**Background**
We make garden machines and sell walk-behind mowers to households. Those with banks, kerbs and narrow gates now ask for an all-wheel-drive robotic lawn mower that finds its own way without a buried wire. We have moulding, die-casting, press, machining, welding, thermoforming and paint lines, and outside suppliers for motors, gears, electronics, rubber, extrusions, springs, glass and fasteners.

**Goals**
- 60,000 a year, at a works cost of €600 or less.
- Cut at least 350 mm wide, at any height from 35 to 90 mm.
- Leave no more than 30 mm uncut along a wall, on one side at least.
- Climb a bank of 35 degrees and a kerb of 50 mm, and follow uneven ground.
- Turn without scarring the turf.
- Run 2.6 hours on a charge at a mean draw of 90 W, from a 36 V pack.

**Constraints**
- At most 820 mm long, 590 mm wide for garden gates, and 360 mm high for the dock's roof.
- At most 26 kg; two hands must be able to carry it.
- It charges in our present dock at 5 A. The dock's forked tongue is 50 mm wide, with its axis 140 mm above the floor plate and two contact faces on top, 28 mm between centres.
- Protection IP46: it lives outdoors and is hosed down.
- Safety to IEC 60335-2-107. Blades must stop when the mower is lifted or tilted. Feet and fingers must be kept from them. Contact with an obstacle must be sensed.
- A stop control on top must work wherever it is pressed, and survive a blow of 200 N.
- Owners change the blades. A workshop must be able to change the battery without opening the electronics.

# The design

**What the bank and the kerb ask**

1. *Load cases.* At 26 kg the mower weighs 255 N. A bank of 35° pulls 255 × sin 35° = 146 N, or 37 N a wheel. At a wheel radius of 99 mm that is 3.6 N m. To mount a 50 mm kerb, a wheel with a quarter of the weight needs 64 N × 86 mm = 5.5 N m. For strength I put the whole 255 N on one wheel.

2. *One hub motor for all four corners.* The cost aim decides this: one case, cover and axle are tooled, and made 240,000 times a year, and one gear set is bought in that number. The bought motor gives 1.4 N m. A planetary stage of 108/24 = 4.5 makes that 6.3 N m, rated 6 after losses, with 12 at peak. At 580°/s the mower does 1.0 m/s. The 12 mm axle has a 6 mm bore and a clamping flat. With the load on the outer lugs, stress at the flat's end is 255 N × 75 mm / 143 mm³ = 134 MPa, under stainless 303's least yield of 190 MPa; the notch there, the drive's torque and fatigue are to be worked out. The outer 6001 bearing sees about 260 N, a small part of its static rating of 2.4 kN.

**Turning without tearing turf**

3. *Fixed wheels in front, with rollers.* Four plain tyres would have to scrub sideways in every turn. Steered front wheels need room: with tyres as at the rear and turned by 45° in place, they reach 315 mm from the middle, so 630 mm overall against 590 allowed. I give each front wheel two staggered rows of eight rubber rollers. They grip forwards and roll sideways, so the nose slides round while the rear tyres steer by speed. The price is 32 rollers and 32 pins.

4. *Front arms, rigid rear.* Each front wheel hangs on a die-cast A380 arm. It pivots 55 mm from the middle, with the wheel 158 mm further out. It drops 9° and rises 4°, so the wheel moves 25 mm down and 11 up. The rear axles are clamped in one cast beam.

**Cutting close to the wall**

5. *Two small discs.* One 350 mm disc needs a pan about 98 mm longer than two small ones. The mower would be about 838 mm long, over the limit. Two discs sweep 202 mm each. Their axes are 199 mm apart across the mower and staggered by 50 along it, so 205 in all. The sweeps miss each other by 3 mm yet overlap by 3 in the cut, which is 400 mm wide. The pan is 266 mm long and at the higher cuts lies within the 270 between the wheels; at the lowest it swings 11 mm forward, below the wheels' widest level.

6. *The deck moves sideways.* On open lawn the blades stay 66 mm inside both flanks. Along a border a rack moves pan and motors 42 mm to the left, which leaves 24 mm uncut. A fixed offset would be simpler, but would keep the blades near the edge all the time. The shift drive gives 90 N. On a 35° side slope some 3.5 kg of deck and wet clippings needs 20 N plus friction.

7. *Lift by parallel links.* Two 120 mm links keep the deck level from 30 to 100 mm. The screw's nut only carries a trunnion 50 mm along the upper link, so a bump can raise the deck off it. A screw fixed to the deck would not allow that. Some 4 kg of deck and wet clippings puts 40 N × 120/50 = 96 N on the nut; the drive gives 150. Worm and thread hold without a brake.

8. *Guarding.* The pan's skirt reaches 5 mm below the blades all round. A comb round the outer half of each disc reaches 16 mm, with gaps of about 8 mm. Six light blades a disc swing on shoulder screws.

**A dry box over a moving deck**

9. *Closed tub.* A PC-ABS tub holds the electronics, its floor raised to 190 mm over the deck. At full height the cutter motors end at 180.5. The lid presses on a 3 mm silicone cord, squeezed by a quarter. Floor ribs and a bulkhead carry the beams' loads to the walls. The outer body is mostly ASA, for sunlight.

10. *Battery from below.* A hatch 96 mm long fits between pan and rear beam, so the pack comes out with the lid shut. The pack holds 243 Wh: 243/90 = 2.7 h.

11. *Cables.* Each wheel's leads leave through its hollow axle and enter the floor by a split grommet in a 22 mm hole, which the plug passes. Deck cables hang in loops for lift and shift. The body's four cables end in M12 plugs on the closed tub.

**Seeing, touching and stopping**

12. *Sensors.* A lidar on top and a stereo camera in the nose replace the wire. At 0.4 m/s near obstacles the mower carries ½ × 23.6 × 0.4² = 1.9 J. The bumper's 16 mm stroke would need a mean 118 N to absorb it; springs take part of it and rubber buffers end it.

13. *Stop bar.* It swings on a shaft along its front, over two switches in series that cut the drive rails. The gate drivers keep their supply, so the motors brake.

14. *Lift and tilt.* Magnets on both front arms show when the wheels hang. An inertial unit watches tilt and a raised tail.

**Making at 60,000 a year**
- Moulded: most covers in ASA, tub in PC-ABS; rims, roller carriers, links, pan and discs in PA6-GF30. Walls have draft; slides serve only where an opening faces sideways.
- Die-cast A380: arms, rear beam, motor cases and covers, disc hubs. Only seats, joint faces, some holes and threads are machined.
- Pressed: front beam, lift bracket and deck frame are channels of one width, 56 mm, in 2.28 mm DC01.
- Turned: axles and rails. Headed: pivot pins and blade screws. Sintered: shift pinion.
- Die-cut: foam gaskets. Moulded rubber: rollers and tyres.
- Bought: motors, gear sets, bearings, seals, actuators, lidar, cameras, computer, battery, connectors and standard screws.

**Assembly and service**
1. Build hub motors, wheels, deck, nose and body apart.
2. Fit beams, arms, nose and lift drive to the tub; hang the deck; clamp in the wheels.
3. Pass the plugs through the floor, close the grommets, fit the boards, shut the lid.
4. Plug in the body, lower it, and drive four screws from below.
5. Fit the battery and its hatch with six screws.

A blade takes one screw. The body comes off without opening the tub.

**Check against the brief**
The changes that I call for below are not yet in the model that follows, and it cannot be released until all are.
- Size: met, 740 × 532 × 321 mm. Mass: 23.6 kg as drawn, under 26; whether the wheel locks, the battery bay, the added contact sensors and any larger pack fit in the 2.4 kg left is to be worked out. Carrying at the side grips: to be tested.
- Cut: met, 400 mm wide, 30 to 100 mm high. Wall strip: 24 mm on the left with the guard touching the wall, which leaves 6 mm for steering, so to be tested; 66 on the right.
- Bank: 3.6 of 6 N m if the wheels share evenly; the lower ones may need up to 7.2, within the 12 at peak, so their heating is to be worked out. Grip of tan 35° = 0.70 on wet grass is to be tested. Across the bank the rollers don't hold and the rear tyres would need 146/104 = 1.4, so the controller must keep the mower straight up and down.
- Kerb: 5.5 of 6 N m, and the guards clear the ground by 64 mm; to be tested, with the deck raised.
- Uneven ground and turf: to be tested.
- Running time: the 36 V pack's 243 Wh (7.5 Ah at a mean of 32.4 V) gives 2.7 h at 90 W, only 4% over the target, which ageing soon uses up; to be tested with a cold and an aged pack. Either the pack must grow, or the buyer must still say that 2.6 h is meant for a new one.
- Dock: the contacts sit 28 mm apart and the opening is centred at 140 mm; the 5 A contact is to be tested.
- IP46, the safety standard, obstacle contact and the 200 N blow: to be tested. Only the bumper at the nose senses contact; for turning and backing, the flanks and tail must get sensors too.
- Stop control: every point of the bar lies behind its shaft and turns it down; to be tested at its corners and front edge.
- Blade access: met, one screw from below. Battery access: missed; the pack comes out with the lid shut, but the hatch opens the same tub as holds the electronics. The pack must get a closed bay of its own in there; the room for its walls and for the loop of the pack's lead is to be worked out.
- Volume: the tooled processes suit 60,000 a year; line capacity is to be tested.
- Cost: not costed; quotes and works times must be added up against €600 before release. The shared hub motor, the common channel width and net-shape pieces serve it.

Weak spots, which I accept except where I name a change:
- At the highest cut only 1 mm of float is left.
- On a 35° bank the arms droop an estimated 7.7°, near the 8.3° that counts as lifted. On steeper banks the inertial unit would otherwise watch alone, so the lift sensors must stay in force there too and stop the discs at 8.3°, which the model's control notes don't yet ask; that may leave such banks uncut, and tufts on a bumpy one. Whether the discs keep running at 35° is to be tested.
- There is no mechanical wheel brake. With the rails dead, shorted windings let the mower creep down a bank. The hubs have no room for a brake, so each arm and each end of the rear beam must get a spring-driven pin that locks its wheel once it has all but stopped, against at least 2 × 3.6 = 7.2 N m, as if the two lower wheels bore all the weight; its room, mass, price, share of the 90 W and strength if it drops in at speed are to be worked out.
- The stop bar needs more force at its front edge, close to its shaft.

design.py (build123d, millimetres) builds the pieces and their assembly, and ends with product, the parts list, where each made piece names the folder of its shop programs. Its other words: bodies: what moves as one, the first standing still; joins: how the copies of a body hold; joints: a tree, each at 0 in the pose drawn; stops: copies that meet at the end of a range; loops: pins that close a linkage; couples: gears, screws, belts and cables; followers: pushed along until they touch; rolls: how it runs on the floor; springs: their two ends; cables: drawn only; order: each copy with the way it comes from, and how far; show: about six seconds of the product at work; along: threaded on before the wire is fixed; yearly: how many are made in a year; spec: the ratings, loads, sizes and flows of such a product; drives: what moves each axis; unit: two parts of one bought reducer or screw. Part 1 of 4:

FILE: design.py
"""All-wheel-drive lidar lawn mower. x runs to the tail, the left side is -y, the lawn is z = 0."""
import functools
import math

from build123d import *


# ---- General
WALL = 3  # covers and chassis
DRAFT = 1
SIDES = (-1, 1)  # left, right
AXLE_X, AXLE_Z = 234, 99  # half the wheelbase; rolling radius
PILOT, CLEAR, BOSS = 3.3, 4.6, 9  # for 4.2 mm thread-forming screws
SMALL_PILOT, SMALL_CLEAR, SMALL_BOSS = 2.3, 3.3, 6.5  # for 2.9 mm ones
WASHER_T = 1.6  # DIN 7349, M4


def both(points):
    """Each (x, y, ...) on the left and on the right."""
    return [(p[0], side * p[1], *p[2:]) for p in points for side in SIDES]


# ---- Top shell. A row is one station round the right half: its corner's reach, then a point on each line from the inside out.
TROUGH_Z, TROUGH_WAY = 238, (-204, -90, 70)  # floor under the pod; its opening for the body's cables and the lidar's air: from x, to x, half width
SHELL = [  # corner, blend of the shoulder, lip, foot of the lip, shoulder, rim
    (0, 2, (-260, 0, 243), (-272, 0, 247), (-349, 0, 224), (-361, 0, 214)),
    (0, 2, (-259, 38, 243), (-271, 40, 247), (-348, 55, 224), (-359, 66, 214)),
    (24, 2, (-256, 70, 244), (-267, 77, 248), (-343, 86, 224), (-349, 119, 215)),
    (0, 2, (-210, 98, 259), (-214, 105, 261), (-262, 113, 247), (-273, 136, 230)),
    (22, 6, (-160, 122, 274), (-161, 127, 274), (-168, 137, 266), (-183, 156, 246)),
    (12, 26, (-64, 110, 282), (-68, 119, 277), (-100, 166, 262), (-130, 203.5, 229.5)),
    (18, 34, (-16, 135, 282), (-20, 150, 273), (-48, 199, 255), (-77, 251, 213)),
    (0, 34, (40, 126, 280), (40, 142, 271), (20, 196, 254), (0, 251, 213)),
    (16, 34, (100, 115, 277), (100, 131, 268), (82, 192, 253), (84, 251, 214)),
    (0, 18, (140, 107, 275), (140, 123, 266), (127, 160, 258), (130, 195, 231)),
    (16, 3, (170, 101, 273), (172, 115, 263), (168, 126, 259), (176, 139, 245)),
    (20, 2, (206, 94, 271), (218, 104, 261), (238, 107, 258), (245, 119, 245)),
    (26, 2, (219, 62, 272), (233, 68, 263), (290, 89, 256), (317, 101, 245)),
    (0, 2, (222, 30, 274), (236, 34, 265), (300, 45, 258), (325, 45, 245)),
    (0, 2, (223, 0, 274), (237, 0, 265), (301, 0, 258), (326, 0, 245))]
RIM_IN, RIM_UP = 1.5, 5  # the chamfer round the shell's edge
SEAM = 0.3  # between neighbouring covers
WING_RIBS = [(-118, -56), (-98, -38), (-78, -20), (118, 16), (138, 32), (158, 48)]  # x at the trough and at the rim: they bear the mower when it is carried by its cheeks
WING_RIB_Y, WING_RIB_T = 92, 1.2  # where they rise out of the trough's floor; thickness at their lower edge

# ---- Skirt and tail cover hang under the shell's rim
SKIRT_Z, CHEEK_Z, SEAM_X = 118, 134, 182
CHEEK_X = -182  # a seam in the crease between skirt and cheeks keeps the melt's way short
FLANGE = 13  # inward, under the rim
SKIRT = [  # belt line and foot, at the shell's stations
    ((-369, 0, 186), (-383, 0, 112)), ((-367, 70, 186), (-381, 80, 112)), ((-357, 128, 187), (-372, 145, 112)), ((-275, 141, 196), (-280, 153, 112)),
    ((-184, 158, 200), (-186, 162, 112)), ((-131, 205, 190), (-132, 206.5, 112)), ((-77.5, 251.6, 180), (-78, 253, 112)), ((0, 251.6, 180), (0, 253, 112)),
    ((84.5, 251.6, 180), (85, 253, 112)), ((131, 196, 190), (132, 197.5, 112)), ((177, 141, 200), (178, 143, 112)), ((246, 123, 200), (247, 125, 112)),
    ((320, 103, 200), (322, 105, 112)), ((327, 50, 200), (329, 50, 112)), ((328, 0, 200), (330, 0, 112))]
GRIP_X, GRIP_Z = 49, 157  # the carrying notch in each cheek
SKIRT_EDGE = [(-420, SKIRT_Z), (-301, SKIRT_Z), (-298, 150), (-284, 159), (-190, 159), (-174, 178), (-160, 178), (-146, 162), (-135, CHEEK_Z), (-GRIP_X - 1, CHEEK_Z), (-GRIP_X, GRIP_Z - 4), (-GRIP_X + 4, GRIP_Z), (GRIP_X - 4, GRIP_Z),
              (GRIP_X, GRIP_Z - 4), (GRIP_X + 1, CHEEK_Z), (128, CHEEK_Z), (150, 166), (SEAM_X - 2, 188), (SEAM_X, 262), (420, 262)]  # seen from the side
TAIL = [  # from the shell's tenth station on: step, belt, hollow of the wheel arch, lip
    ((130, 150, 236), (130, 156, 232), (130, 160, 228), (130, 168, 222)),
    ((176, 141, 236), (176, 146, 231), (176, 151, 222), (176, 170, 218)),
    ((246, 121, 235), (246, 128, 227), (250, 131, 203), (250, 181, 204)),
    ((319, 103, 235), (333, 110, 222), (335, 113, 176), (318, 186, 168)),
    ((327, 45, 235), (344, 47, 222), (345, 49, 180), (347, 90, 146)),
    ((328, 0, 235), (345, 0, 222), (346, 0, 180), (348, 0, 146))]
DOCK_W, DOCK_H, DOCK_Z, DIVIDER_X = 77, 31, 140, -332  # the opening for the charging tongue, and the rib at its back
LOUVRE_DEPTH, LOUVRE_BACK, LOUVRE_PITCH, LOUVRE_Z, SLAT = 7, 8.9, 6.4, 194, 2.6
LOUVRE = [(27, 195), (128, 182), (130, 210), (25, 234.5)]  # along the cheek's front face, and height

# Screw wells under the rim (x, y, top): the shell's bosses stand in them
SKIRT_WELLS = [(-331, 101, 215), (-228, 130, 238)]
CHEEK_WELLS = [(-166, 149, 244), (0, 236, 214), (122, 181, 232)]
LINER_X, LINER_Y, LINER_Z, LINER_RIBS = (196, 318), 160, 130, 6  # the ribbed wall in each rear wheel arch
TAIL_WELLS = [(226, 109, 246), (307, 34, 246)]
WELL_DEPTH = 9
BODY_MOUNTS, MOUNT_Z = [(-185, 124), (150, 124)], 245  # the body is screwed to the lid from below

# ---- Pod: base with its collar, cowl, hood, grip strip and stop bar
DECK_Z = 270  # the base's floor
POD = [  # brim and crease, at the shell's stations
    ((-259, 0, 257), (-241, 0, 278)), ((-258, 36, 257), (-240, 32, 278)), ((-255, 70, 257), (-238, 64, 279)), ((-210, 97, 270), (-203, 89, 283)),
    ((-160, 121, 283), (-158, 115, 292)), ((-64, 107, 286), (-64, 102, 294)), ((-16, 101, 286), (-16, 96, 294)), ((30, 94, 286), (30, 90, 294)),
    ((76, 88, 286), (76, 84, 294)), ((114, 82, 286), (114, 79, 294)), ((142, 78, 285), (142, 75, 294)), ((171, 75, 284), (168, 72, 294)),
    ((174, 48, 284), (171, 46, 294)), ((176, 24, 284), (173, 23, 294)), ((177, 0, 284), (174, 0, 294))]
CROWN = [(-268, 267, 8), (-240, 279.5, 9), (-205, 290.5, 10), (-150, 301, 14), (-88, 306.5, 19), (0, 308, 28), (106, 301.5, 22), (190, 293, 20)]  # x, height, drop at CROWN_Y
CROWN_Y, COVER_WALL = 130, 2.5
HOOD_X, HOOD_END, HOOD_GAP, HOOD_SWING = -87.5, 106, 1.8, 75
HINGE_X, HINGE_Z, HINGE_W, LEAF = -80.5, 300.5, 56, 1.5
HINGE_FOOT, HINGE_LEAF = (-95, 18, 284), (-64, 18, 294.5)  # screws of the fixed and the moving leaf
VENTS, VENT_PITCH, VENT_Z = 10, 7.5, 249  # slots in the front of the collar
FINGER_W, FINGER_X, FINGER_Z = 96, 122, 293  # recess for opening the hood
STOP_X, STOP_RISE = 127, 5.5
STOP_BAR, STOP_ENDS = [(STOP_X, 78), (161, 76), (170, 66), (174, 25)], [(79, 284), (70, 310)]  # half its plan; the slant of its ends, as y and z
STOP_PIVOT, STOP_Z, STOP_ARM_Y, STOP_SHAFT_D, CRADLE_Y = 110, 275, 38, 5, (40, 46)  # it swings on a shaft under the grip strip, at the level of its foot
STEM_X, STEM_Y, STEM_D, STEM_Z, GUIDE_Z, COLLAR_Z = 149, 48, 8, 276, 279, 297  # two stems carry its springs and keep it down
SWITCH_Y, SWITCH_TOP, SWITCH_LUG, PLUNGER_TRAVEL = 18, 286, 13, 3.3
POD_POSTS, POST_Z = [(-222, 22), (-128, 86), (20, 16), (105, 16)], 255  # base to shell
COWL_POSTS = [(-216, 54, DECK_Z), (-112, 76, 284)]
STRIP_POST = (116, 58, 283)
LIDAR_TOP, LIDAR_TILT, LIDAR_H, LIDAR_W, LIDAR_BODY, LIDAR_HOLES, DOME_R = (-185.6, 0, 318.3), 14, 63, 65, 27, 24, 27
LIDAR_WINDOW, LIDAR_LEAD, GAP_PAD = (27, 18), 21, (38, 34, 3)  # half the opening under the lidar; its lead's place; the pad that carries its heat
COOLER_L, COOLER_W, COOLER_T, COOLER_NOTCH = 62, 180, 3.04, 12  # the plate that gives this heat to the air
BEZEL, BEZEL_Z, DOME_Z = [(-35, 25), (-3, 45), (36, 26)], 39.9, 44.3  # half the hexagon round the dome; its height, and the collar's
PANEL_X, PANEL_L, PANEL_W, PANEL_Z = 18, 124, 96, 287  # the controls under the hood
PANEL_GASKET_T, PANEL_GASKET, MAT_SQUEEZE = 1.6, 1.1, 1  # the gasket free and squeezed; the key mat's foot
KEYPAD_L, KEYPAD_W, KEYPAD_Z, KEYPAD_HOLES, PCB = 114, 86, 274, (51, 37), 1.6
KEYS, KEY_H, KEY_GAP = [(30, y) for y in (-27, -9, 9, 27)], 2.5, 0.3  # the first is the power key; a switch's height, and the gap over it
PANEL_LEADS = (-47, 47)  # the main board's cable and the stop switches' each have a grommet, and a hole in the board over it
PANEL_CORES = ("+3V3", "GND", "SDA", "SCL", "POWER", "STOP")  # pin to pin, from board to board
DISPLAY_X, DISPLAY_L, DISPLAY_W, DISPLAY_H = -18, 40, 62, 6

# ---- Camera housing, lamps, rain sensor
CAMERA_X, CAMERA_L, CAMERA_Z, EYE_Y = -369, 49, 207, 40
CAMERA = [(54, 19), (69, 2), (54, -20)]  # half its face: y, and z from the lenses
CAMERA_NOTCH, NOTCH_CHAMFER = [(-372, 68), (-356, 68), (-344, 62), (-324, 58)], 1.8  # in the shell
CAMERA_EAR, CAMERA_POST, CAMERA_SEAT = (-328, 77, 210), 16, -353
WINDOW_T, WINDOW_IN, CAMERA_FRONT = 1.5, 3, 2.2
EYE_W, EYE_H, LENS_SEAT, LENS_GASKET_W, LENS_GASKET_T = 24, 20, -362, 3, 4.8  # a foam ring shuts each lens in behind the window
LAMP_X, LAMP_Y, LAMP_Z, LAMP_TOP = 251, 62, 235.5, 244.6
LED_AT = (270, 104)
RAIN_X, RAIN_Z, RAIN_L, RAIN_W, RAIN_TILT = 264, 262, 74, 27, 6
RAIN_COLLAR = [(-1, 7.5), (0.5, 4), (1.3, 2.8), (1.6, 1.6)]  # the shell rises round it: height, and width
RAIN_EAR = (51, 250)  # y and z
ELECTRODES, RAIN_MODULE_Z = (12, 24), 252.5

# ---- Bumper
BUMPER_Z, BUMPER_TOP, WING_TOP, BUMPER_Y, BUMPER_WALL, BUMPER_TRAVEL = 66, 117, 120, 257, 3.5, 16
BUMPER = [  # corner, top, crease, foot; the last stations only close the line
    (0, (-379, 0, 122), (-391, 0, 98), (-392, 0, 60)), (0, (-377, 85, 122), (-390, 90, 98), (-391, 90, 60)), (0, (-362, 126, 122), (-388, 132, 98), (-389, 132, 60)),
    (14, (-328, 160, 122), (-386, 162, 98), (-387, 162, 60)), (8, (-371, 184, 122), (-384, 188, 98), (-385, 188, 60)), (6, (-367, 238, 122), (-378, 238, 98), (-379, 238, 60)),
    (4, (-346, 276, 122), (-348, 278, 98), (-349, 279, 60)), (4, (-250, 276, 122), (-248, 278, 98), (-247, 279, 60)), (0, (-250, 0, 122), (-248, 0, 98), (-247, 0, 60))]
BUMPER_PLAN = [(-400, BUMPER_Y), (-355, BUMPER_Y), (-358, 176), (-346, 150)]
TRAY = [(-379, 60), (-374, 112), (-350, 152), (-280, 155)]  # half the shelf under the nose
EAR_X, EAR_Z = -304, 88
ROD_Y, ROD_Z, LUG_X, GUIDE_X, GUIDE_END = 68, 96, -358, -320, -288  # the bumper's two guide screws
CUSHION_Y, CUSHION_Z, CUSHION_D, CUSHION_H, CUSHION_GIVE = 30, 104, 16, 8, 3  # two rubber buffers end its travel
GUIDE_D, GUIDE_SLOT = 8.3, 12.2  # slots in the rear lugs let it swivel when a wing is hit

# ---- Deck guards
GUARD = [(-150, 184), (-80, 252)]  # the wing, as the cheek above it
GUARD_X, GUARD_Z, GUARD_LEDGE, GUARD_TOP = 122, 64, 127, 160
GUARD_LEVELS = [(GUARD_Z, 14), (77, 13), (83, 8), (GUARD_LEDGE, 4), (GUARD_LEDGE + 1, -6), (GUARD_TOP, -7)]  # height, and flare
GUARD_POSTS, GUARD_POST_TOP = (58.5, (213, 236.5)), 213.5  # a pair each side of the grip
GRIP_FLOOR, GRIP_Y = 117.5, 214

# ---- Wheels. Along a wheel's axis, 0 lies HUB_Y from the middle of the mower.
HUB_Y, CAP_Z, CAP_WALL = 176, 81, 2.2
WEB_Z, WEB_TOP, BOLT_R, BOLTS, PILOT_R = 68, 71.5, 38, 6, 18  # where a wheel is screwed to its motor
TYRE_Z, TYRE_W, TYRE_R, RIM_R, LUGS, LUG_PHASE, TYRE_KEYS = 11, 68, 88, 80, 22, 9, 11
TYRE_GRIP = 1.6  # the tyre is stretched so far over its rim
ROLLERS, ROLLER_R, ROLLER_L, ROLLER_RING, ROWS = 8, 17.5, 46, 81.5, (15, 59)
ROLLER_PITCH, PIN_D, PIN_L, CORE_R, INNER_DEPTH = 360 / ROLLERS, 5, 60, 6, 5
ELBOW_R, CARRIER_R, TIE_R = 7, 58, 61.5  # the carriers: arms between the rollers, bore, circle of screws
TIE_CLEAR, TIE_PILOT = 3.7, 2.85  # for 3.5 mm thread-forming screws
REAR_CAP_R, FRONT_CAP_R, FRONT_FACE_R, REAR_HEX, FRONT_HEX = 83, 77, 57, 50, 35
HOOK_W, HOOK_T, BARB = 12, 1.6, 0.6  # the hubcaps' catches

# ---- Hub motor, along the wheel's axis
AXLE_D, AXLE_END, AXLE_TIP, BORE_D = 12, -45, 64, 6
TRACK_D, SEAT_D, COLLAR_D, STATOR_D, CARRIER_D = 14, 15, 18.5, 17, 14.6  # it steps down both ways from its collar, so that nothing is pressed over another's seat
TRACK_CONE, SLIP = (-7, -3), 0.01  # the seal's lead-in; play on the radius under the bearings
CLAMP_Z, CLAMP_L, FLAT, LEAD_Z, LEAD_D = -26, 24, 5, 19.4, 6  # the flat under the clamp; where the leads leave the bore
INNER_BEARING, OUTER_BEARING, STATOR_Z, ROTOR_BEARING, PLANET_Z, KEY_FLAT = 8, 56, 23, 31, 51, 6
INNER_END, WAVE_H, SEAL_D = INNER_BEARING + 7, 0.8, 24  # a wave washer between the inner bearing and the collar takes up the end play
CASE_R, RING_R, FLANGE_Z, MOTOR_FLANGE_R, COVER_BOLT_R = 50.5, 47.5, 6, 57, 53.5
SUN, PLANET, RING, HUB_MODULE = 24, 42, 108, 0.8  # teeth
MOUTH_R, LAND_Z, O_RING_Z, GROOVE_R = 48, PLANET_Z - 8, 9, 46.85  # the bore is wider than the ring gear, down to the land that holds it
DOGS, DOG_R, DOG_W, DOG_H = 3, 46.1, 7.6, 3.5  # they key the ring gear to the case
SLEEVE_R, SLEEVE_Z = MOUTH_R - 0.15, (FLANGE_Z + 6.1, PLANET_Z - 8.6)
PRESS, HUB_SEAT = 0.02, 27.98  # interference on the radius; bore for the wheel bearings
B6001, B6902 = (12, 28, 8, 17.1, 4.8), (15, 28, 7, 19.2, 3.5)  # bore, outside, width, inner ring's land, ball

# ---- Chassis tub and lid
TUB_X, TUB_Y, TUB_R, FLOOR_Z, RIM_Z, RIM_W, LID_Z = (-302, 305), 100, 35, 124, 210, 14, 230
TUNNEL_X, TUNNEL_Z = (-165, 130), 190  # the floor is raised over the deck
LID_SCREWS = [(x, TUB_Y + 8.5) for x in (-268, -203, -125, -45, 35, 115, 195, 268)] + [(TUB_X[0] - 8.5, 32), (TUB_X[1] + 8.5, 62)]
CORD, LIFT_CORD, GROMMET_D, CABLE_D, GROMMET_SQUEEZE, GROMMET_FLANGE, GROMMET_NOSE = 3, 1.5, 10, 5, 0.12, 1.6, 2.4
PLUG_HOLE = 22  # a motor's plug passes it; a split grommet then closes it round the cable
BATTERY_X, BATTERY_L, BATTERY_W, BATTERY_H = 186, 74, 140, 70  # its hatch drops between the deck and the rear beam
HATCH_L, HATCH_W, HATCH_Y, GASKET_T, GASKET = 96, 188, 85, 3, 2  # the gasket free, and squeezed
CRADLE_H, HATCH_STOP, BATTERY_SOCKET = 30, 8, (27, 62)
HATCH_SCREWS = both([(BATTERY_X + dx, HATCH_Y) for dx in (-22, 0, 22)])
BULKHEAD_X, BULKHEAD_H, BULKHEAD_T = BATTERY_X + 45, 45, 1.3  # it takes the rear beam's load to the side walls, and keeps the seat of the hatch's gasket flat
FRONT_RIB_Y, FRONT_RIB_H, REAR_RIB_H, REAR_RIB_T = 44, 16, 24, 1.7  # the floor's ribs take the wheels' torque from the beams to the cross walls
BOARD_X, BOARD_ENDS, BOARD_W, BOARD_Z = 44, (-75, 105), 164, 202
PLUGS = {  # the main board's sockets, from BOARD_X
    "disc": (-42, 66), "front wheel": (-2, 66), "rear wheel": (38, 66), "contact": (-68, 42), "lift sensor": (-24, 77),  # on the right, and mirrored on the left
    "lift": (-69, -25), "shift": (-68, 25), "computer": (-69, 0), "keypad": (-26, 0), "battery": (88, 0), "tail": (69, 57), "speaker": (69, -57)}
BOARD_HOLES = both([(-69, 76), (-5, 76), (82, 76), (-69, 12), (55, 12), (82, 22)])
MOTOR_PLUG_L, MOTOR_PLUG_W, MOTOR_SOCKET_H, MOTOR_PLUG_H = 18, 9.6, 12.8, 23.4  # Mini-Fit Jr, 2 x 4; the last when mated
BLISTER_X, BLISTER_Y, BLISTER_Z, BLISTER_RAMP = (-72, 168), (30, 86), 251, 20  # the lid rises over both rows of plugs, where their cables turn
RUN_Z, LOOM_Z = 214, 224  # cables run under the lid at these levels
SPREADER_X, SPREADER_L, SPREADER_W, SPREADER_T, SPREADER_Z, SPREADER_HOLES = -234, 116, 144, 1.9, 146, (49, 62)
COMPUTER_L, COMPUTER_W, COMPUTER_HOLES = 76, 104, (33, 47)
SPEAKER_X, ANTENNA_X, VENT_AT = 266, 246, (294, 0)
WHEEL_LEADS, DECK_LEADS = [(-AXLE_X, 81.5), (250, 81.5)], [(-140, -72), (-140, 36), (-140, 72)]
NOSE_LEAD = (50, 158)  # y and z, in the end wall
SOCKET_HOLE, SOCKET_FACE, SOCKET_TAIL, M12_REACH, M12_TURN, M12_ARM = 16.5, 4, 15, 8.5, 26, 29  # M12 panel sockets and angled plugs join the body's cables to the closed tub
LID_SOCKETS, END_SOCKETS = both([(-126, 17)]), [(-1, 174), (1, 190)]  # lidar and panel; camera and tail, as the wall's way and z

# ---- Pressed channels and their pins
SHEET, CHANNEL_W, BEND_R, FLANGE_R = 2.28, 56, 2.3, 4
PIVOT_D, PIVOT_HOLE, LINK_HOLE, PIVOT_GRIP = 7.94, 8.2, 8, CHANNEL_W + 0.4  # the deck's pivots are reamed in line

# ---- Front suspension and rear axle
PIVOT_Y, DROOP, BUMP, BUFFER_Y, BUFFER_H = 55, 9, 4, 19, 3
BEAM_L, BEAM_SCREWS = 67, both([(-12, 14), (12, 14), (-15, 55), (15, 55)])
ARM_W, ARM_TOP, ARM_FOOT, CAST_WALL = 48.6, 10.5, -10, 3.5
SPRING_Y, SPRING_D, SPRING_WIRE, SPIGOT_D, SPIGOT_H, BUMP_POST_D = 120, 24, 2.8, 17, 9, 14.2
CLAMP_T, CLAMP_W, CLAMP_SCREW, SADDLE_END, SADDLE_W = 4.76, 42, 13, 167, 37
REAR_SCREW_Y = 56  # the floor's rear ribs run through the bosses of these screws
REAR_SCREWS = both([(13, REAR_SCREW_Y), (54, REAR_SCREW_Y), (54, 20), (13, 20)])
NOSE_SCREWS = both([(-291, 24), (-274, 34)])
CONTACT_X, CONTACT_Y, CONTACT_Z, CONTACT_T, CONTACT_W, CONTACT_BEND = -357, 14, 166, 0.46, 10, 31
CONTACT_LEGS, CONTACT_R = (12, 26, 6), 2
LIFT_SENSE, BUMP_SENSE = (17, 88), (-346, 50)  # magnets on the arms and the bumper
MAGNET_Z, SENSE_LEAD = 18, 4  # an arm's magnet over the axle; a bumper switch ahead of its magnet

# ---- Cutting deck. Heights count from the blades.
CUT_Z, CUT_RANGE = 70, (30, 100)
DISCS = [(-25, -99.5), (25, 99.5)]
DISC_R, BLADES, BLADE_R, BLADE_L, BLADE_W, BLADE_T, BLADE_EYE = 84, 6, 73.5, 35, 18, 0.61, 8
DISC_Z, HUB_Z, HUB_TOP, HUB_BOLT_R, SPINDLE_D, SPINDLE_FLAT = 1.2, 8, 21, 14, 8, 3
HUB_NOSE, HUB_NOSE_R = 5.5, 7.4  # the spigot that centres the disc
SPINDLE_END = HUB_NOSE + 0.5  # short of the washer, so that the screw clamps the hub
PAN_R, PAN_Z, PAN_WALL, MOTOR_Z, MOTOR_R, MOTOR_H, MOTOR_BOLT_R = 108, 12.5, 2.5, 26.5, 38, 54, 28
PAN_SKIRT, COMB_Z, TEETH, TOOTH_W = -5, -16, 19, 10  # the pan reaches under the blades all round; a comb on each side keeps toes and fingers out
LINK_Y, LINK_X, LINK_Z, LINK_L, LINK_R, LINK_W, LINK_SLOPE = -16, -150, (122, 162), 120, 7, 50.8, 6
LIFT_X, NUT_H, NUT_W, NUT_FORK, LIFT_PITCH, LIFT_END = -100, 14, 40, 22, 1.25, 114
TRUNNION_D, TRUNNION_L, TRUNNION_HOLE, TRUNNION_WAY = 14.287, 60, 9, 14.5  # slots in the bracket guide it, and its hole clears the screw
FLOAT_Z = CUT_RANGE[1] + 1  # a bump lifts the deck off its nut, up to here
FRAME_Z, RAILS, RAIL_Z, RAIL_D, SHIFT, TOWER_T = 26, (-6, 90), 41, 10, 42, 4
PINION_X, PINION, MODULE, PINION_Z = 67.5, 18, 1, (13.2, 21.2)
GEARMOTOR_HOLES = both([(-25, 9), (8, 9)])


# ---------------------------------------------------------------- Shapes that several pieces use
def lean(height, angle=DRAFT):
    return abs(height) * math.tan(math.radians(angle))


def polar(radius, angle):
    return radius * math.cos(math.radians(angle)), radius * math.sin(math.radians(angle))


def toward(p, q, reach, most=0.45):
    return p + (q - p) * min(reach / (q - p).length, most)


def spans(points, corners):
    """A smooth line from the nose's middle to the tail's as poles of arcs and straights: rounded over corners[i] at a station, or flowing past it."""
    poles = [Vector(points[0].X, points[1].Y / 3, points[0].Z), *points[1:-1], Vector(points[-1].X, points[-2].Y / 3, points[-1].Z)]
    out, start = [], points[0]
    for p, q, r, s in zip(poles, poles[1:], corners, corners[1:]):
        end = toward(p, q, r, 0.45 if s else 0.7) if r else toward(q, p, s, 0.7) if s else (p + q) / 2
        out.append([start, p, end])
        start = end
        if r and s:
            start = toward(q, p, s)
            out.append([end, start])
    return [*out, [start, poles[-1], points[-1]]]


def surface(lines, corners, blends=None):
    """The loft from line to line, on both sides; blends[j] rounds the crease at line j by so much at each station."""
    bands, last = [], lines[0]
    for j, line in enumerate(lines[1:], 1):
        if j in (blends or {}):
            before, after = ([toward(p, q, r, 0.7) for p, q, r in zip(line, lines[k], blends[j])] for k in (j - 1, j + 1))
            bands += [[last, before], [before, line, after]]
            last = after
        else:
            bands.append([last, line])
            last = line
    patches = [patch for band in bands for patch in zip(*(spans(line, corners) for line in band))]
    return [Face.make_bezier_surface([[(p.X, side * p.Y, p.Z) for p in row] for row in patch]) for side in SIDES for patch in patches]


def flat_end(line, corners):
    return Face(Wire([Edge.make_bezier(*[(p.X, side * p.Y, p.Z) for p in span]) for side in SIDES for span in spans(line, corners)]))


def closed(faces):
    solid = Solid(Shell(faces))
    return solid if solid.volume > 0 else Solid(solid.wrapped.Reversed())


def body(lines, corners, blends=None):
    """The solid inside the lines, of which the first and the last are level."""
    return closed([*surface(lines, corners, blends), flat_end(lines[0], corners), flat_end(lines[-1], corners)])


def inset(lines, depth, capped=False):
    """The lines moved into the material by depth. capped: a level face closes the first one."""
    moved = []
    for j, line in enumerate(lines):
        row = []
        for i, p in enumerate(line):
            along = [v.normalized() for v in ([p - line[i - 1]] if i else []) + ([line[i + 1] - p] if i < len(line) - 1 else [])]
            along = along if len(along) == 2 else [Vector(0, math.copysign(1, along[0].Y), 0)]
            across = ([p - lines[j - 1][i]] if j else []) + ([lines[j + 1][i] - p] if j < len(lines) - 1 else [])
            normals = [t.cross(s).normalized() for t in along for s in across] + [Vector(0, 0, 1)] * len(along) * (capped and not j)
            mean = sum(normals, Vector()).normalized()
            step = mean * (-depth * len(normals) / sum(mean.dot(n) for n in normals))
            row.append(p + (Vector(step.X, step.Y, -depth) if capped and not j else step))
        moved.append(row)
    return moved


def skin(lines, corners, wall, blends=None, capped=False):
    """A wall of even thickness under the surface through the lines."""
    inner = inset(lines, wall, capped)
    top = [flat_end(lines[0], corners), flat_end(inner[0], corners)] if capped else surface([lines[0], inner[0]], corners)
    return closed([*surface(lines, corners, blends), *surface(inner, corners, blends), *surface([lines[-1], inner[-1]], corners), *top])


def spread(line, reach, rise=0, z=None):
    """The line moved outward by reach, and up by rise or to the level z."""
    plan = [Vector(p.X, p.Y) for p in line]
    moved = inset([[p + Vector(0, 0, 1) for p in plan], plan], -reach)[1]
    return [Vector(q.X, q.Y, p.Z + rise if z is None else z) for p, q in zip(line, moved)]


def column(table, k):
    return [Vector(row[k]) for row in table]


def grown(points, reach):
    """An anticlockwise polygon, moved outward."""
    out = []
    for a, p, b in zip([points[-1], *points], points, [*points[1:], points[0]]):
        n, m = ((Vector(v) - Vector(u)).normalized().cross(Vector(0, 0, 1)) for u, v in ((a, p), (p, b)))
        q = Vector(p) + (n + m) * (reach / (1 + n.dot(m)))
        out.append((q.X, q.Y))
    return out


def frame(points, z, radius=0, reach=0):
    """A polygon at the level z with rounded corners, grown by reach."""
    if sum(a[0] * b[1] - a[1] * b[0] for a, b in zip(points, [*points[1:], points[0]])) < 0:
        points = points[::-1]
    corners = [Vector(*p, z) for p in grown(points, reach)]
    if not radius:
        return Wire.make_polygon(corners)
    arcs = []
    for a, p, b in zip([corners[-1], *corners], corners, [*corners[1:], corners[0]]):
        u, v = (a - p).normalized(), (b - p).normalized()
        r, half = max(radius + (reach if u.cross(v).Z < 0 else -reach), 0.3), math.radians(u.get_angle(v)) / 2
        arcs.append((p + u * (r / math.tan(half)), p + (u + v).normalized() * (r / math.sin(half) - r), p + v * (r / math.tan(half))))
    return Wire([e for arc, after in zip(arcs, [*arcs[1:], arcs[0]]) for e in (Edge.make_three_point_arc(*arc), Edge.make_line(arc[2], after[0]))])


def stack(points, levels, radius=0, at=Plane.XY):
    """A solid through one outline at several (level, growth)."""
    return Solid.make_loft([at * frame(points, z, radius, reach) for z, reach in levels], ruled=True)


def block(points, root, tip, radius=0, draft=DRAFT, reach=0, at=Plane.XY):
    """An outline at the level root that narrows with its draft toward the level tip."""
    if not draft:
        return Solid.extrude(at * Face(frame(points, root, radius, reach)), at.z_dir * (tip - root))
    return stack(points, [(root, reach), (tip, reach - lean(tip - root, draft))], radius, at)


def oblong(x0, x1, y0, y1):
    return [(x0, y0), (x1, y0), (x1, y1), (x0, y1)]


def brick(x0, x1, y0, y1, z0, z1):
    return Solid.make_box(abs(x1 - x0), abs(y1 - y0), abs(z1 - z0), Plane((min(x0, x1), min(y0, y1), min(z0, z1))))


def mirrored(half):
    """An outline from its half at y > 0."""
    return [*half, *((x, -y) for x, y in half[::-1] if y)]


def peg(x, y, root, tip, d, draft=DRAFT, at=Plane.XY):
    """A round boss or core pin, d across at its tip."""
    base = at * Plane((x, y, root), x_dir=(1, 0, 0), z_dir=(0, 0, tip - root)).location
    r, h = d / 2, abs(tip - root)
    return Solid.make_cone(r + lean(h, draft), r, h, Plane(base)) if draft else Solid.make_cylinder(r, h, Plane(base))


def hole(x, y, z0, z1, d, at=Plane.XY):
    return peg(x, y, z0, z1, d, 0, at)


def turned(profile):
    """A solid of revolution about z from (radius, z) points."""
    return Solid.revolve(Face(Wire.make_polygon([(r, 0, z) for r, z in profile])), 360, Axis.Z)


def rib(a, b, root, tip, thick=1.8):
    """A wall from a to b, thick at its tip."""
    way = (Vector(b) - Vector(a)).normalized()
    half = way.cross(Vector(0, 0, 1)) * (thick / 2 + lean(tip - root, 0.6))
    return block([(p.X, p.Y) for p in (Vector(a) + half, Vector(b) + half, Vector(b) - half, Vector(a) - half)], root, tip, draft=0.6)


def around(shape, count, start=0):
    return [shape.rotate(Axis.Z, start + k * 360 / count) for k in range(count)]


def height(shape, x, y, under=False):
    """The level of the shape's top, or its underside, at x, y."""
    return (min if under else max)(p.Z for p, _ in shape.find_intersection_points(Axis((x, y, 0), (0, 0, 1))))


SIDE_VIEW = Plane((0, 0, 0), x_dir=(1, 0, 0), z_dir=(0, -1, 0))  # x, z; extrudes toward -y
FRONT_VIEW = Plane.YZ  # y, z; extrudes toward +x


def below(profile, half_width=400):
    """All that lies under a line seen from the side."""
    return block([*profile, (profile[-1][0], -100), (profile[0][0], -100)], -half_width, half_width, draft=0, at=SIDE_VIEW)


def cut(*shapes):
    add(list(shapes), mode=Mode.SUBTRACT)


def cup(x, y, mouth, floor, d, wall=2.5):
    """A well for a screw, d across inside: its outside, and its hollow. floor: the level of the face that bears."""
    way = math.copysign(1, floor - mouth)
    return peg(x, y, mouth, floor, d + 2 * wall), peg(x, y, mouth - way * 4, floor - way * wall, d)


def screw_boss(x, y, root, tip, depth, small=False):
    """A boss, and its pilot hole from the tip."""
    way = math.copysign(1, tip - root)
    return peg(x, y, root, tip, SMALL_BOSS if small else BOSS), peg(x, y, tip + way, tip - way * depth, (SMALL_PILOT if small else PILOT) - 0.2, 0.5)


def hung_boss(shell, x, y, tip, small=False):
    """A boss that hangs from the inside of a cover, cored up to the wall."""
    under = height(shell, x, y, under=True)
    boss, pilot = screw_boss(x, y, under + 6, tip, under - tip, small)
    slope = shell.find_intersection_points(Axis((x, y, 0), (0, 0, 1)))[0][1]
    return boss.split(Plane((x, y, under + 1.2), z_dir=slope * math.copysign(1, slope.Z)), Keep.BOTTOM), pilot


def pads(*pairs):
    """Adds each pair's first solid, and cuts its second."""
    add([pair[0] for pair in pairs])
    cut(*(pair[1] for pair in pairs))


def stadium(length, width):
    """The corners of a slot along y, for rounding."""
    return oblong(-width / 2, width / 2, -length / 2, length / 2)


def ring(inner, outer, z0, z1):
    return turned([(inner, z0), (outer, z0), (outer, z1), (inner, z1)])


def channel(outline, flange_holes, web_holes):
    """A pressed U: the web's underside on z = 0, both flanges up to the outline (x, z), which starts at the web's end; holes are (x, z, d) and (x, y, d)."""
    (root, _), *edge = outline
    x0, x1, top = edge[0][0], edge[-1][0], max(z for _, z in edge) + 20
    with BuildPart() as pressed:
        with BuildSketch(Plane.YZ.offset(x0)):
            with Locations((0, top)):
                RectangleRounded(CHANNEL_W, 2 * top, BEND_R + SHEET)
                RectangleRounded(CHANNEL_W - 2 * SHEET, 2 * (top - SHEET), BEND_R, mode=Mode.SUBTRACT)
        extrude(amount=x1 - x0)
        add(block([(root + (root - x0) * 10 / edge[0][1], -10), *edge, (x1, -10)], -CHANNEL_W, CHANNEL_W, FLANGE_R, 0, at=SIDE_VIEW), mode=Mode.INTERSECT)
        cut(*(hole(x, z, -CHANNEL_W, CHANNEL_W, d, SIDE_VIEW) for x, z, d in flange_holes), *(hole(x, y, -1, SHEET + 1, d) for x, y, d in web_holes))
    return pressed.part


# ---------------------------------------------------------------- The skin
CORNERS = [row[0] for row in SHELL]
LIP, RIM = column(SHELL, 2), column(SHELL, 5)
SHELL_LINES = [spread(LIP, -2.5, z=TROUGH_Z), LIP, column(SHELL, 3), column(SHELL, 4), spread(RIM, -RIM_IN, RIM_UP), RIM]
SHELL_BLENDS = {3: [row[1] for row in SHELL]}
SKIRT_LINES = [spread(RIM, -FLANGE, -SEAM - 2), spread(RIM, 0, -SEAM - 1), column(SKIRT, 0), column(SKIRT, 1)]
TAIL_CORNERS = [0, 4, 0, 20, 26, 0, 0]
TAIL_RIM = [Vector(120, 0, 245), Vector(130, 148, 245), Vector(176, 140, 245), *RIM[11:]]
TAIL_LINES = [spread(TAIL_RIM, -FLANGE, -SEAM - 2), spread(TAIL_RIM, 0, -SEAM - 1), *([Vector(118 - 2 * k, 0, TAIL[0][k][2]), *column(TAIL, k)] for k in range(4))]
TAIL_BLENDS = {4: [30] * len(TAIL_RIM)}
BRIM, CREASE = column(POD, 0), column(POD, 1)
POD_LINES = [[b + (c - b) * ((314 - b.Z) / (c.Z - b.Z)) for b, c in zip(BRIM, CREASE)], BRIM]
COLLAR = [*spread(BRIM, -1, -2.2)[:5], *spread(LIP, -2.2, 1.2)[5:]]
BASE_LINES = [[*spread(BRIM, -22, z=DECK_Z)[:9], *spread(BRIM, 2, z=DECK_Z)[9:]], [*spread(BRIM, -8, -2.2)[:9], *spread(BRIM, 3, -1.5)[9:]], COLLAR,
              [Vector(p.X, p.Y, q.Z + (1.5 if i < 4 else -3)) for i, (p, q) in enumerate(zip(spread(COLLAR, 0.2), LIP))]]
LIDAR_AT = Plane(Location(LIDAR_TOP, (0, -LIDAR_TILT, 0))).offset(-LIDAR_H)
LIDAR_SCREWS = both([(-LIDAR_HOLES, LIDAR_HOLES), (LIDAR_HOLES, LIDAR_HOLES)])
DRAIN = LIDAR_AT.from_local_coords((-LIDAR_W / 2 - 4, 0, -COVER_WALL / 2))  # at the foot of the lidar's pocket
BUMPER_LINES = [column(BUMPER, k) for k in (1, 2, 3)]
BUMPER_CORNERS = [row[0] for row in BUMPER]
CAMERA_FACE = [*((y, CAMERA_Z + z) for y, z in CAMERA), *((-y, CAMERA_Z + z) for y, z in CAMERA[::-1])]
PANEL_SCREWS = both([(PANEL_X + way * KEYPAD_HOLES[0], KEYPAD_HOLES[1]) for way in SIDES])
POD_LEADS = [(PANEL_X + x, 0) for x in PANEL_LEADS]
STOP_SWING = math.degrees(math.asin((STOP_Z - DECK_Z) / (STOP_BAR[-1][0] - STOP_PIVOT)))  # until its rear foot lands
RAIN_AT = Plane(Location((RAIN_X, 0, RAIN_Z), (0, RAIN_TILT, 0)))
GUARD_PLAN = [(GUARD[0][0], 100), *GUARD, *((-x, y) for x, y in GUARD[::-1]), (-GUARD[0][0], 100)]


@functools.cache
def crown(rise=0.0):
    """All under the pod's curved top."""
    def section(x, z, drop):
        left, right = Vector(x, -CROWN_Y, z + rise - drop), Vector(x, CROWN_Y, z + rise - drop)
        floor = [right, Vector(x, CROWN_Y, 200), Vector(x, -CROWN_Y, 200), left]
        return Wire([Edge.make_three_point_arc(left, (x, 0, z + rise), right), *(Edge.make_line(a, b) for a, b in zip(floor, floor[1:]))])
    return Solid.make_loft([section(*row) for row in CROWN])


@functools.cache
def pod(depth=0.0):
    """The pod's shape down to its brim, or the room that lies depth inside it."""
    top, brim = (spread(line, -depth * 1.25) for line in POD_LINES)
    lines = [top, [b + (b - t).normalized() for t, b in zip(top, brim)]] if depth else [top, brim, spread(brim, -6)]
    return (body([*lines, spread(lines[-1], 0, z=228 if depth else 232)], CORNERS) & crown(-depth)).solid()


@functools.cache
def pod_cover():
    return (pod() - pod(COVER_WALL)).solid()


def camera_notch(reach=0.0):
    """The skirt's opening for the camera housing."""
    (y0, _), (y1, z1), (_, z2) = CAMERA
    half = [(y0 + 1, CAMERA_Z + z2 - 0.8), (y1 + 1.2, CAMERA_Z + z1), (y1 + 1.6, 240)]
    return block([*half, *((-y, z) for y, z in half[::-1])], -380, -340, draft=0, reach=reach, at=FRONT_VIEW)


def dock_opening(front=-390):
    return block(oblong(-DOCK_W / 2, DOCK_W / 2, DOCK_Z - DOCK_H / 2, DOCK_Z + DOCK_H / 2), front, -364, 2, reach=lean(-379 - front), at=FRONT_VIEW)


def louvre_plane():
    """The right cheek's front face: x along it, y up, z inward."""
    a, b = RIM[4], RIM[6]
    along = Vector(b.X - a.X, b.Y - a.Y).normalized()
    return Plane((a.X, a.Y, 0), x_dir=along, z_dir=along.cross(Vector(0, 0, 1)))


def louvre_prism(points, levels, radius=0):
    """Through the cheek's front face along y, the way that the mould's slide goes; levels are (depth, growth)."""
    at = louvre_plane()
    return Solid.make_loft([at * frame(points, z, radius, reach).translate((z * at.x_dir.Y / at.z_dir.Y, 0, 0)) for z, reach in levels], ruled=True)


def louvre_opening(out=6):
    """The scoop with its slats left standing, and the slots between them."""
    x1, through = LOUVRE[1][0], LOUVRE_DEPTH + WALL + 1
    scoop = louvre_prism(LOUVRE, [(-out, 1.7), (-3, 1.5), (LOUVRE_DEPTH, -1)], 3)
    levels = [LOUVRE_Z + k * LOUVRE_PITCH for k in range(7)]
    inner = louvre_prism(LOUVRE, [(LOUVRE_DEPTH - 1, -2.2), (through, -2.5)], 3)
    slots = [inner & louvre_prism(oblong(0, x1 + 9, z + SLAT / 2 + 0.5, z + LOUVRE_PITCH - SLAT / 2 - 0.5), [(LOUVRE_DEPTH - 2, 0), (through + 1, -0.2)]) for z in levels[:5]]
    slats = [louvre_prism(oblong(0, x1 - 7, z - SLAT / 2, z + SLAT / 2), [(LOUVRE_DEPTH + 0.5, 0), (1.5, -0.2)]) for z in levels[:6]]
    return scoop.cut(*slats).fuse(*(s for slot in slots for s in slot.solids()))


def add_wells(wells):
    pads(*(cup(x, y, top, top - WELL_DEPTH, BOSS + 1.4) for x, y, top in wells))
    cut(*(hole(x, y, top - WELL_DEPTH - 1, top, CLEAR) for x, y, top in wells))


@functools.cache
def skirt_wall():
    return skin(SKIRT_LINES, CORNERS, WALL) - below(SKIRT_EDGE)


def pod_towers():
    return [cup(x, y, TROUGH_Z - WALL, POST_Z, 10) for x, y in both(POD_POSTS)]


def notch_chamfer():
    """Round the camera's notch, in the slope of the shell's nose."""
    top, low = Vector(SHELL[0][3]), Vector(SHELL[0][4])
    way = (top - low).normalized()
    outline = [((x - low.X) / way.X, y) for x, y in mirrored(CAMERA_NOTCH)]
    return stack(outline, [(-NOTCH_CHAMFER - 0.8, -0.8), (2, NOTCH_CHAMFER + 2)], 5, Plane(low, x_dir=way, z_dir=way.cross(Vector(0, 1, 0))))


def wing_ribs():
    """Under each wing; their lower edges fall from the trough's floor to the rim's chamfer."""
    middle, ribs = inset(SHELL_LINES, WALL / 2, capped=True), []
    for root, end in WING_RIBS:
        for side in SIDES:
            start = Vector(root, side * WING_RIB_Y, TROUGH_Z - WALL + 0.2)
            way = Vector(end, side * RIM[7].Y, RIM[7].Z + RIM_UP) - start
            ribs.append(Plane(start, x_dir=way, z_dir=way.cross(Vector(0, 0, 1)).cross(way)) * rib((0, 0), (way.length, 0), 52, 0, WING_RIB_T))
    under = body([*middle, spread(middle[-1], 0, z=100)], CORNERS, SHELL_BLENDS)
    return [web & under for web in ribs]


def make_top_shell():
    plain, (x0, x1, half) = skin(SHELL_LINES, CORNERS, WALL, SHELL_BLENDS, capped=True), TROUGH_WAY
    ways = [oblong(x0, x1, -half, half), *(oblong(BLISTER_X[0] - 3, BLISTER_X[1] + 3, side * (BLISTER_Y[0] - 3), side * (BLISTER_Y[1] + 3)) for side in SIDES)]  # they drain the trough too
    with BuildPart() as shell:
        add([plain, stack(stadium(RAIN_L, RAIN_W), RAIN_COLLAR, RAIN_W / 2 - 1, RAIN_AT), *wing_ribs()])
        pads(*(hung_boss(plain, x, y, top - WELL_DEPTH + 2.5) for x, y, top in both(SKIRT_WELLS + CHEEK_WELLS + TAIL_WELLS)), *(hung_boss(plain, x, y, MOUNT_Z) for x, y in both(BODY_MOUNTS)),
             *(hung_boss(plain, *p, small=True) for p in both([CAMERA_EAR, (RAIN_X, *RAIN_EAR)])), *pod_towers())
        cut(block(mirrored(CAMERA_NOTCH), 205, 240, 5, 0), notch_chamfer(), block(stadium(RAIN_L + 0.6, RAIN_W + 0.6), 252, 270, RAIN_W / 2 - 1, -DRAFT, at=Plane((RAIN_X, 0, 0))),
            *(hole(x, y, POST_Z - 4, POST_Z + 1, CLEAR) for x, y in both(POD_POSTS)), *(block(way, TROUGH_Z - 5, TROUGH_Z + 1, 10, 0) for way in ways))
    return shell.part


def make_skirt():
    with BuildPart() as skirt:
        add(skirt_wall())
        cut(brick(CHEEK_X - SEAM, 300, -300, 300, 0, 300), dock_opening(), camera_notch())
        add_wells(both(SKIRT_WELLS))
    return skirt.part

def make_right_cheek():
    (x0, z0), (x1, z1), at = *LOUVRE[:2], louvre_plane()
    run = math.dist((RIM[4].X, RIM[4].Y), (RIM[6].X, RIM[6].Y))
    under_rim = lambda x: RIM[4].Z + (RIM[6].Z - RIM[4].Z) * x / run - 3.4
    side = lambda u0, u1, drop, depth: at * Wire.make_polygon(
        [(u, z, depth + lean(z - GUARD_TOP)) for u, z in ((u0, z0 - drop), (u1, z1 - drop), (u1 + 2, under_rim(u1 + 2)), (u0 - 2.5, under_rim(u0 - 2.5)))])
    backing = Solid.make_loft([side(x0 - 4.5, x1 + 4.5, 3.3, -1.6), side(x0 - 10.5, x1 - 5.5, 1.4, LOUVRE_BACK)], ruled=True)
    floor = Plane(at.from_local_coords((0, under_rim(0) - 1.6, 0)), z_dir=at.from_local_coords((RIM[4].Z - RIM[6].Z, run, 0)) - at.origin)
    relief = rib(*(tuple(at.from_local_coords((u, 0, 5.6)))[:2] for u in (x0 - 8, x1 - 8)), 250, 200, 3.6).split(floor)
    reach, (inner, outer) = GUARD_POSTS
    posts = [(way * reach, y) for way in SIDES for y in (inner, outer)]
    with BuildPart() as cheek:
        add(skirt_wall() & brick(CHEEK_X, 300, 0, 300, 0, 300))
        add(backing & body([spread(line, -1.5) for line in (spread(RIM, 0, z=250), *SKIRT_LINES[1:])], CORNERS))
        cut(louvre_opening(), relief)
        add_wells(CHEEK_WELLS)
        add([rib((way * reach, a), (way * reach, b), top, GUARD_TOP + 1, 1.4) for way in SIDES for a, b, top in ((inner, outer, GUARD_POST_TOP), (outer, RIM[7].Y - 0.8, GUARD_POST_TOP - 4))])
        pads(*((peg(x, y, GUARD_POST_TOP, GUARD_TOP, 10.5), peg(x, y, GUARD_POST_TOP + 4, GUARD_TOP + 14, 6)) for x, y in posts))  # for the guard, cored from above
        cut(*(screw_boss(x, y, 200, GUARD_TOP, 12)[1] for x, y in posts))
    return cheek.part


def make_left_cheek():
    with BuildPart() as cheek:
        add(mirror(make_right_cheek(), Plane.XZ, mode=Mode.PRIVATE))
    return cheek.part


def lamp_room(side, reach=0.0):
    return stack(oblong(LAMP_X, 360, side * LAMP_Y, side * 150), [(LAMP_Z, reach + 0.2), (LAMP_Z + 20, reach + (0.6 if reach else -0.2))])


def arch_liner(side):
    (x0, x1), y = LINER_X, side * LINER_Y
    ribs = [rib((x, y), (x, y + side * 4.5), 222, LINER_Z + 1, 1) for x in (x0 + (k + 0.5) * (x1 - x0) / LINER_RIBS for k in range(LINER_RIBS))]
    return rib((x0, y), (x1, y), 222, LINER_Z, 1.5).fuse(*ribs)


def make_tail_cover():
    middle = inset(TAIL_LINES, WALL / 2)
    under = body([spread(middle[0], 0, z=252), *middle, spread(middle[-1], 0, z=100)], TAIL_CORNERS, {k + 1: reach for k, reach in TAIL_BLENDS.items()})
    with BuildPart() as cover:
        add(skin(TAIL_LINES, TAIL_CORNERS, WALL, TAIL_BLENDS))
        add([arch_liner(side) & under for side in SIDES])
        add(block(mirrored([(SEAM_X + SEAM, 168), (SEAM_X + 80, 190), (400, 230)]), 100, 300, 24, 0), mode=Mode.INTERSECT)
        cut(*(lamp_room(side, 0.3) for side in SIDES))
        add_wells(both(TAIL_WELLS))
    return cover.part


def make_right_lamp_lens():
    outer, inner = ([spread(TAIL_RIM, top, z=LAMP_TOP + over), spread(TAIL_RIM, foot, z=LAMP_Z - 1 - over)] for top, foot, over in ((1.6, 2.6, 0), (-1.2, -1.6, 1)))
    with BuildPart() as lens:
        add(body(outer, TAIL_CORNERS) - body(inner, TAIL_CORNERS))
        add(lamp_room(1), mode=Mode.INTERSECT)
        with Locations(Location((*LED_AT, LAMP_Z), (0, 0, -14))):
            with Locations((0, 2, 0)):
                Box(30, 14, 1.6, align=(Align.CENTER, Align.CENTER, Align.MIN))  # shelf for the lamp
            with Locations(*[(x, 11.3, 5) for x in range(-16, 26, 4)]):
                Box(1.4, 2, 14, rotation=(4, 0, 0), mode=Mode.SUBTRACT)  # flutes
    return lens.part


def make_left_lamp_lens():
    with BuildPart() as lens:
        add(mirror(make_right_lamp_lens(), Plane.XZ, mode=Mode.PRIVATE))
    return lens.part


def rain_room(depth):
    return block(stadium(RAIN_L, RAIN_W), RAIN_EAR[1] - 2.5 - depth, 270, RAIN_W / 2 - 1.2, reach=-depth, at=Plane((RAIN_X, 0, 0))).split(RAIN_AT.offset(-depth * 1.6), Keep.BOTTOM)


def make_rain_sensor():
    y, z = RAIN_EAR
    with BuildPart() as insert:
        add([rain_room(0), block(stadium(2 * y + 12, 12), z - 2.5, z, 5, at=Plane((RAIN_X, 0, 0)))])
        cut(rain_room(2), stack(stadium(RAIN_L - 6, RAIN_W - 6), [(0.5, 1), (-1.2, 0)], RAIN_W / 2 - 4, RAIN_AT))
        add([stack(oblong(-8, 8, -28, -9), [(-1.5, 0), (0.4, -0.8)], 6, RAIN_AT), stack(oblong(-7, 7, 5, 30), [(-1.5, 0), (-0.8, -0.4)], 6, RAIN_AT)])  # the light sensor's eye; the electrodes' island
        cut(peg(RAIN_X, 0, 270, RAIN_Z - 2.2, 2.5))  # a dimple between them
        cut(*(hole(RAIN_X, v, z - 3, z + 1, SMALL_CLEAR) for v in (-y, y)), *(hole(RAIN_X, v, z, 270, 4.1) for v in ELECTRODES))
    return insert.part


def lidar_pocket(wall=0.0):
    half = LIDAR_W / 2
    x = LIDAR_AT.origin.X
    return block(oblong(x - half - 6.5, x + half + 2, -half - 1.5, half + 1.5), DECK_Z + 3 if not wall else DECK_Z - wall / 2.5, 235, 4, reach=wall).split(LIDAR_AT.offset(-wall))


def base_towers():
    """Wells that open downward: for the cowl, the grip strip and the stop bar's stems."""
    under = DECK_Z - COVER_WALL
    return [*(cup(x, y, under, z, 7.5, 2.2) for x, y, z in both([COWL_POSTS[1], STRIP_POST])),
            *((peg(STEM_X, y, under, GUIDE_Z, 16.6), peg(STEM_X, y, under - 4, STEM_Z, 13)) for y in (-STEM_Y, STEM_Y))]


def vent_slots(reach=0.0):
    return [block(oblong(BRIM[0].X - 3, BRIM[0].X + 8, y - 1.2, y + 1.2), 240, VENT_Z + reach, draft=2, reach=reach + 0.3) for y in ((k - (VENTS - 1) / 2) * VENT_PITCH for k in range(VENTS))]


def lidar_window():
    (half_l, half_w), x = LIDAR_WINDOW, LIDAR_AT.offset(-COVER_WALL / 2).origin.X
    return block(oblong(x - half_l, x + half_l, -half_w, half_w), 240, DECK_Z, 3, 0)


def stop_cradle(side):
    """A fork for the stop bar's shaft, and its notch."""
    (y0, y1), r = (side * y for y in CRADLE_Y), STOP_SHAFT_D / 2 + 0.1
    notch = block([(STOP_PIVOT - r, STOP_Z), (STOP_PIVOT + r, STOP_Z), (STOP_PIVOT + r + 0.1, STOP_Z + 5), (STOP_PIVOT - r - 0.1, STOP_Z + 5)], side - y0, -side - y1, draft=0, at=SIDE_VIEW)
    return block(oblong(STOP_PIVOT - r - 2, STOP_PIVOT + r + 2, y0, y1), DECK_Z - 1, STOP_Z + r - 0.2), notch.fuse(hole(STOP_PIVOT, STOP_Z, side - y0, -side - y1, 2 * r, SIDE_VIEW))


def make_pod_base():
    under = DECK_Z - COVER_WALL
    with BuildPart() as base:
        add(skin(BASE_LINES, CORNERS, COVER_WALL, capped=True))
        add(lidar_pocket(COVER_WALL))
        add([*(peg(x, y, DECK_Z - 1, DECK_Z - WALL, 16) for x, y in POD_LEADS), *(rib((HINGE_FOOT[0] - 5, y), (HINGE_X, y), DECK_Z - 1, HINGE_FOOT[2], 1.4) for y in (-HINGE_FOOT[1], HINGE_FOOT[1]))])
        cut(lidar_pocket(), lidar_window(), *vent_slots())
        pads(*base_towers(), *(stop_cradle(side) for side in SIDES), *(screw_boss(x, y, under + 1, POST_Z, 12.5) for x, y in both(POD_POSTS)),
             *(screw_boss(HINGE_FOOT[0], y, DECK_Z - 1, HINGE_FOOT[2], 13, True) for y in (-HINGE_FOOT[1], HINGE_FOOT[1])),
             *((peg(x, y, DECK_Z - 1, KEYPAD_Z, 7), hole(x, y, under - 1, KEYPAD_Z + 1, SMALL_CLEAR)) for x, y in PANEL_SCREWS),
             *((peg(STEM_X - SWITCH_LUG, y, under + 1, DECK_Z - 10, SMALL_BOSS), peg(STEM_X - SWITCH_LUG, y, DECK_Z + 1, DECK_Z - 8.5, SMALL_PILOT - 0.2, 0.5)) for y in (-SWITCH_Y, SWITCH_Y)))
        seats = [LIDAR_AT.from_local_coords((x, y, -COVER_WALL / 2)) for x, y in LIDAR_SCREWS]
        cut(*(hole(p.X, p.Y, p.Z - 4, p.Z + 4, 4) for p in seats), *(hole(x, y, 240, DECK_Z + 1, GROMMET_D) for x, y in POD_LEADS), hole(DRAIN.X, 0, 240, DECK_Z + 1, 4), hole(STEM_X, 0, under - 1, DECK_Z + 1, 12),
            *(hole(x, y, z - 4, z + 0.5, SMALL_CLEAR) for x, y, z in both([*COWL_POSTS, STRIP_POST])),
            *(peg(STEM_X, y, STEM_Z - 1, GUIDE_Z + 1, STEM_D + 1.6, 0.5) for y in (-STEM_Y, STEM_Y)))
    return base.part


def make_lidar_cooler():
    with BuildPart() as plate:
        with BuildSketch():
            RectangleRounded(COOLER_L, COOLER_W, 6)
            with Locations(*LIDAR_SCREWS):
                Circle(1.7, mode=Mode.SUBTRACT)
            with Locations((COOLER_L / 2, 0)):
                SlotCenterToCenter(COOLER_L - 2 * LIDAR_LEAD, COOLER_NOTCH, mode=Mode.SUBTRACT)  # for the lidar's lead
        extrude(amount=COOLER_T)
    return plate.part


def bezel_hole():
    seen = [LIDAR_AT.from_local_coords((x, y, BEZEL_Z - (3 if x > 0 else 0))) for x, y in mirrored(BEZEL)]
    return block([(p.X, p.Y) for p in seen], 275, 315, 9, 0, 0.5)


def make_cowl():
    with BuildPart() as cowl:
        add(pod_cover())
        cut(brick(HOOD_X - HOOD_GAP, 300, -200, 200, 0, 400), bezel_hole())
        pads(*(hung_boss(pod_cover(), *p, small=True) for p in both(COWL_POSTS)))
    return cowl.part


def make_hood():
    with BuildPart() as hood:
        add(pod_cover())
        add(brick(HOOD_X, HOOD_END, -200, 200, 0, 400), mode=Mode.INTERSECT)
        add([rib((HINGE_X + 8, y), (x + 5, y), 310, z, 1.2) & crown(-1) for x, y, z in both([HINGE_LEAF])])  # seats for the hinge
        pads(*(hung_boss(pod_cover(), *p, small=True) for p in both([HINGE_LEAF])))
    return hood.part


def finger_recess(wall=0.0):
    return stack(oblong(HOOD_END - 10, FINGER_X - 3, -FINGER_W / 2 + 3, FINGER_W / 2 - 3), [(FINGER_Z - wall, wall), (FINGER_Z + 12, 4 + wall)], 3)


def make_grip_strip():
    with BuildPart() as strip:
        add([pod_cover(), finger_recess(2.2) & crown(-1)])
        add(brick(HOOD_END + 0.6, STOP_X - 0.6, -200, 200, 0, 400), mode=Mode.INTERSECT)
        cut(finger_recess())
        add([rib(*((STOP_PIVOT, side * y) for y in CRADLE_Y), FINGER_Z - 1, STOP_Z + STOP_SHAFT_D / 2 + 0.2) for side in SIDES])  # they keep the stop bar's shaft in its forks
        pads(*(hung_boss(pod_cover(), *p, small=True) for p in both([STRIP_POST])))
    return strip.part


def stop_bar_body(wall=0.0):
    """The bar's shape, or the room that lies wall inside it."""
    half = [(STOP_ENDS[0][0], DECK_Z - 5), *STOP_ENDS]
    ends = block([*half, *((-y, z) for y, z in half[::-1])], STOP_X - 5, 200, draft=0, reach=-wall, at=FRONT_VIEW)
    return block(mirrored(STOP_BAR), STOP_Z - wall, 315, 7, reach=-wall) & crown(STOP_RISE - wall) & ends


def make_stop_bar():
    with BuildPart() as bar:
        add(stop_bar_body())
        fillet(max((face for face in bar.faces() if face.center().Z > STOP_Z + 15), key=lambda face: face.area).edges(), 3)
        add([*(rib((STOP_PIVOT - 1, y), (STOP_X + 2, y), STOP_Z, STOP_Z + 10, 2.4) for y in (-STOP_ARM_Y, STOP_ARM_Y)), hole(STOP_PIVOT, STOP_Z, -CRADLE_Y[1] - 1, CRADLE_Y[1] + 1, STOP_SHAFT_D, SIDE_VIEW)])
        cut(stop_bar_body(COVER_WALL))
        posts = [peg(STEM_X, y, 310, z, d) for y in (-STEM_Y, STEM_Y) for z, d in ((COLLAR_Z, 13), (STEM_Z, STEM_D))]
        pushers = [rib((STEM_X - dx, y - dy), (STEM_X + dx, y + dy), 310, SWITCH_TOP) for y in (-SWITCH_Y, SWITCH_Y) for dx, dy in ((5, 0), (0, 5))]
        add(posts[0].fuse(*posts[1:], *pushers) & crown(STOP_RISE - 1))
        cut(*(screw_boss(STEM_X, y, 310, STEM_Z, 23)[1] for y in (-STEM_Y, STEM_Y)))
    return bar.part


def make_bezel():
    hexagon = mirrored(BEZEL)
    def slope(depth):
        inner = [polar((DOME_R + 4) / math.cos(math.radians(24)), math.degrees(math.atan2(y, x))) for x, y in hexagon]
        return Solid.make_loft([frame(hexagon, BEZEL_Z - 3 - depth, 9, 0.06 - depth), frame(hexagon, BEZEL_Z - depth * 0.7, 9, -depth), frame(inner, DOME_Z - 1 - depth, 22, -1.5 - depth * 0.2)], ruled=True)
    with BuildPart() as bezel:
        add(slope(0))
        cut(slope(2))
        add(peg(0, 0, DOME_Z - 2.6, LIDAR_BODY, 2 * DOME_R + 3.6, 1.5))
        cut(peg(0, 0, LIDAR_BODY - 1, DOME_Z, 2 * DOME_R + 0.2))
    return bezel.part
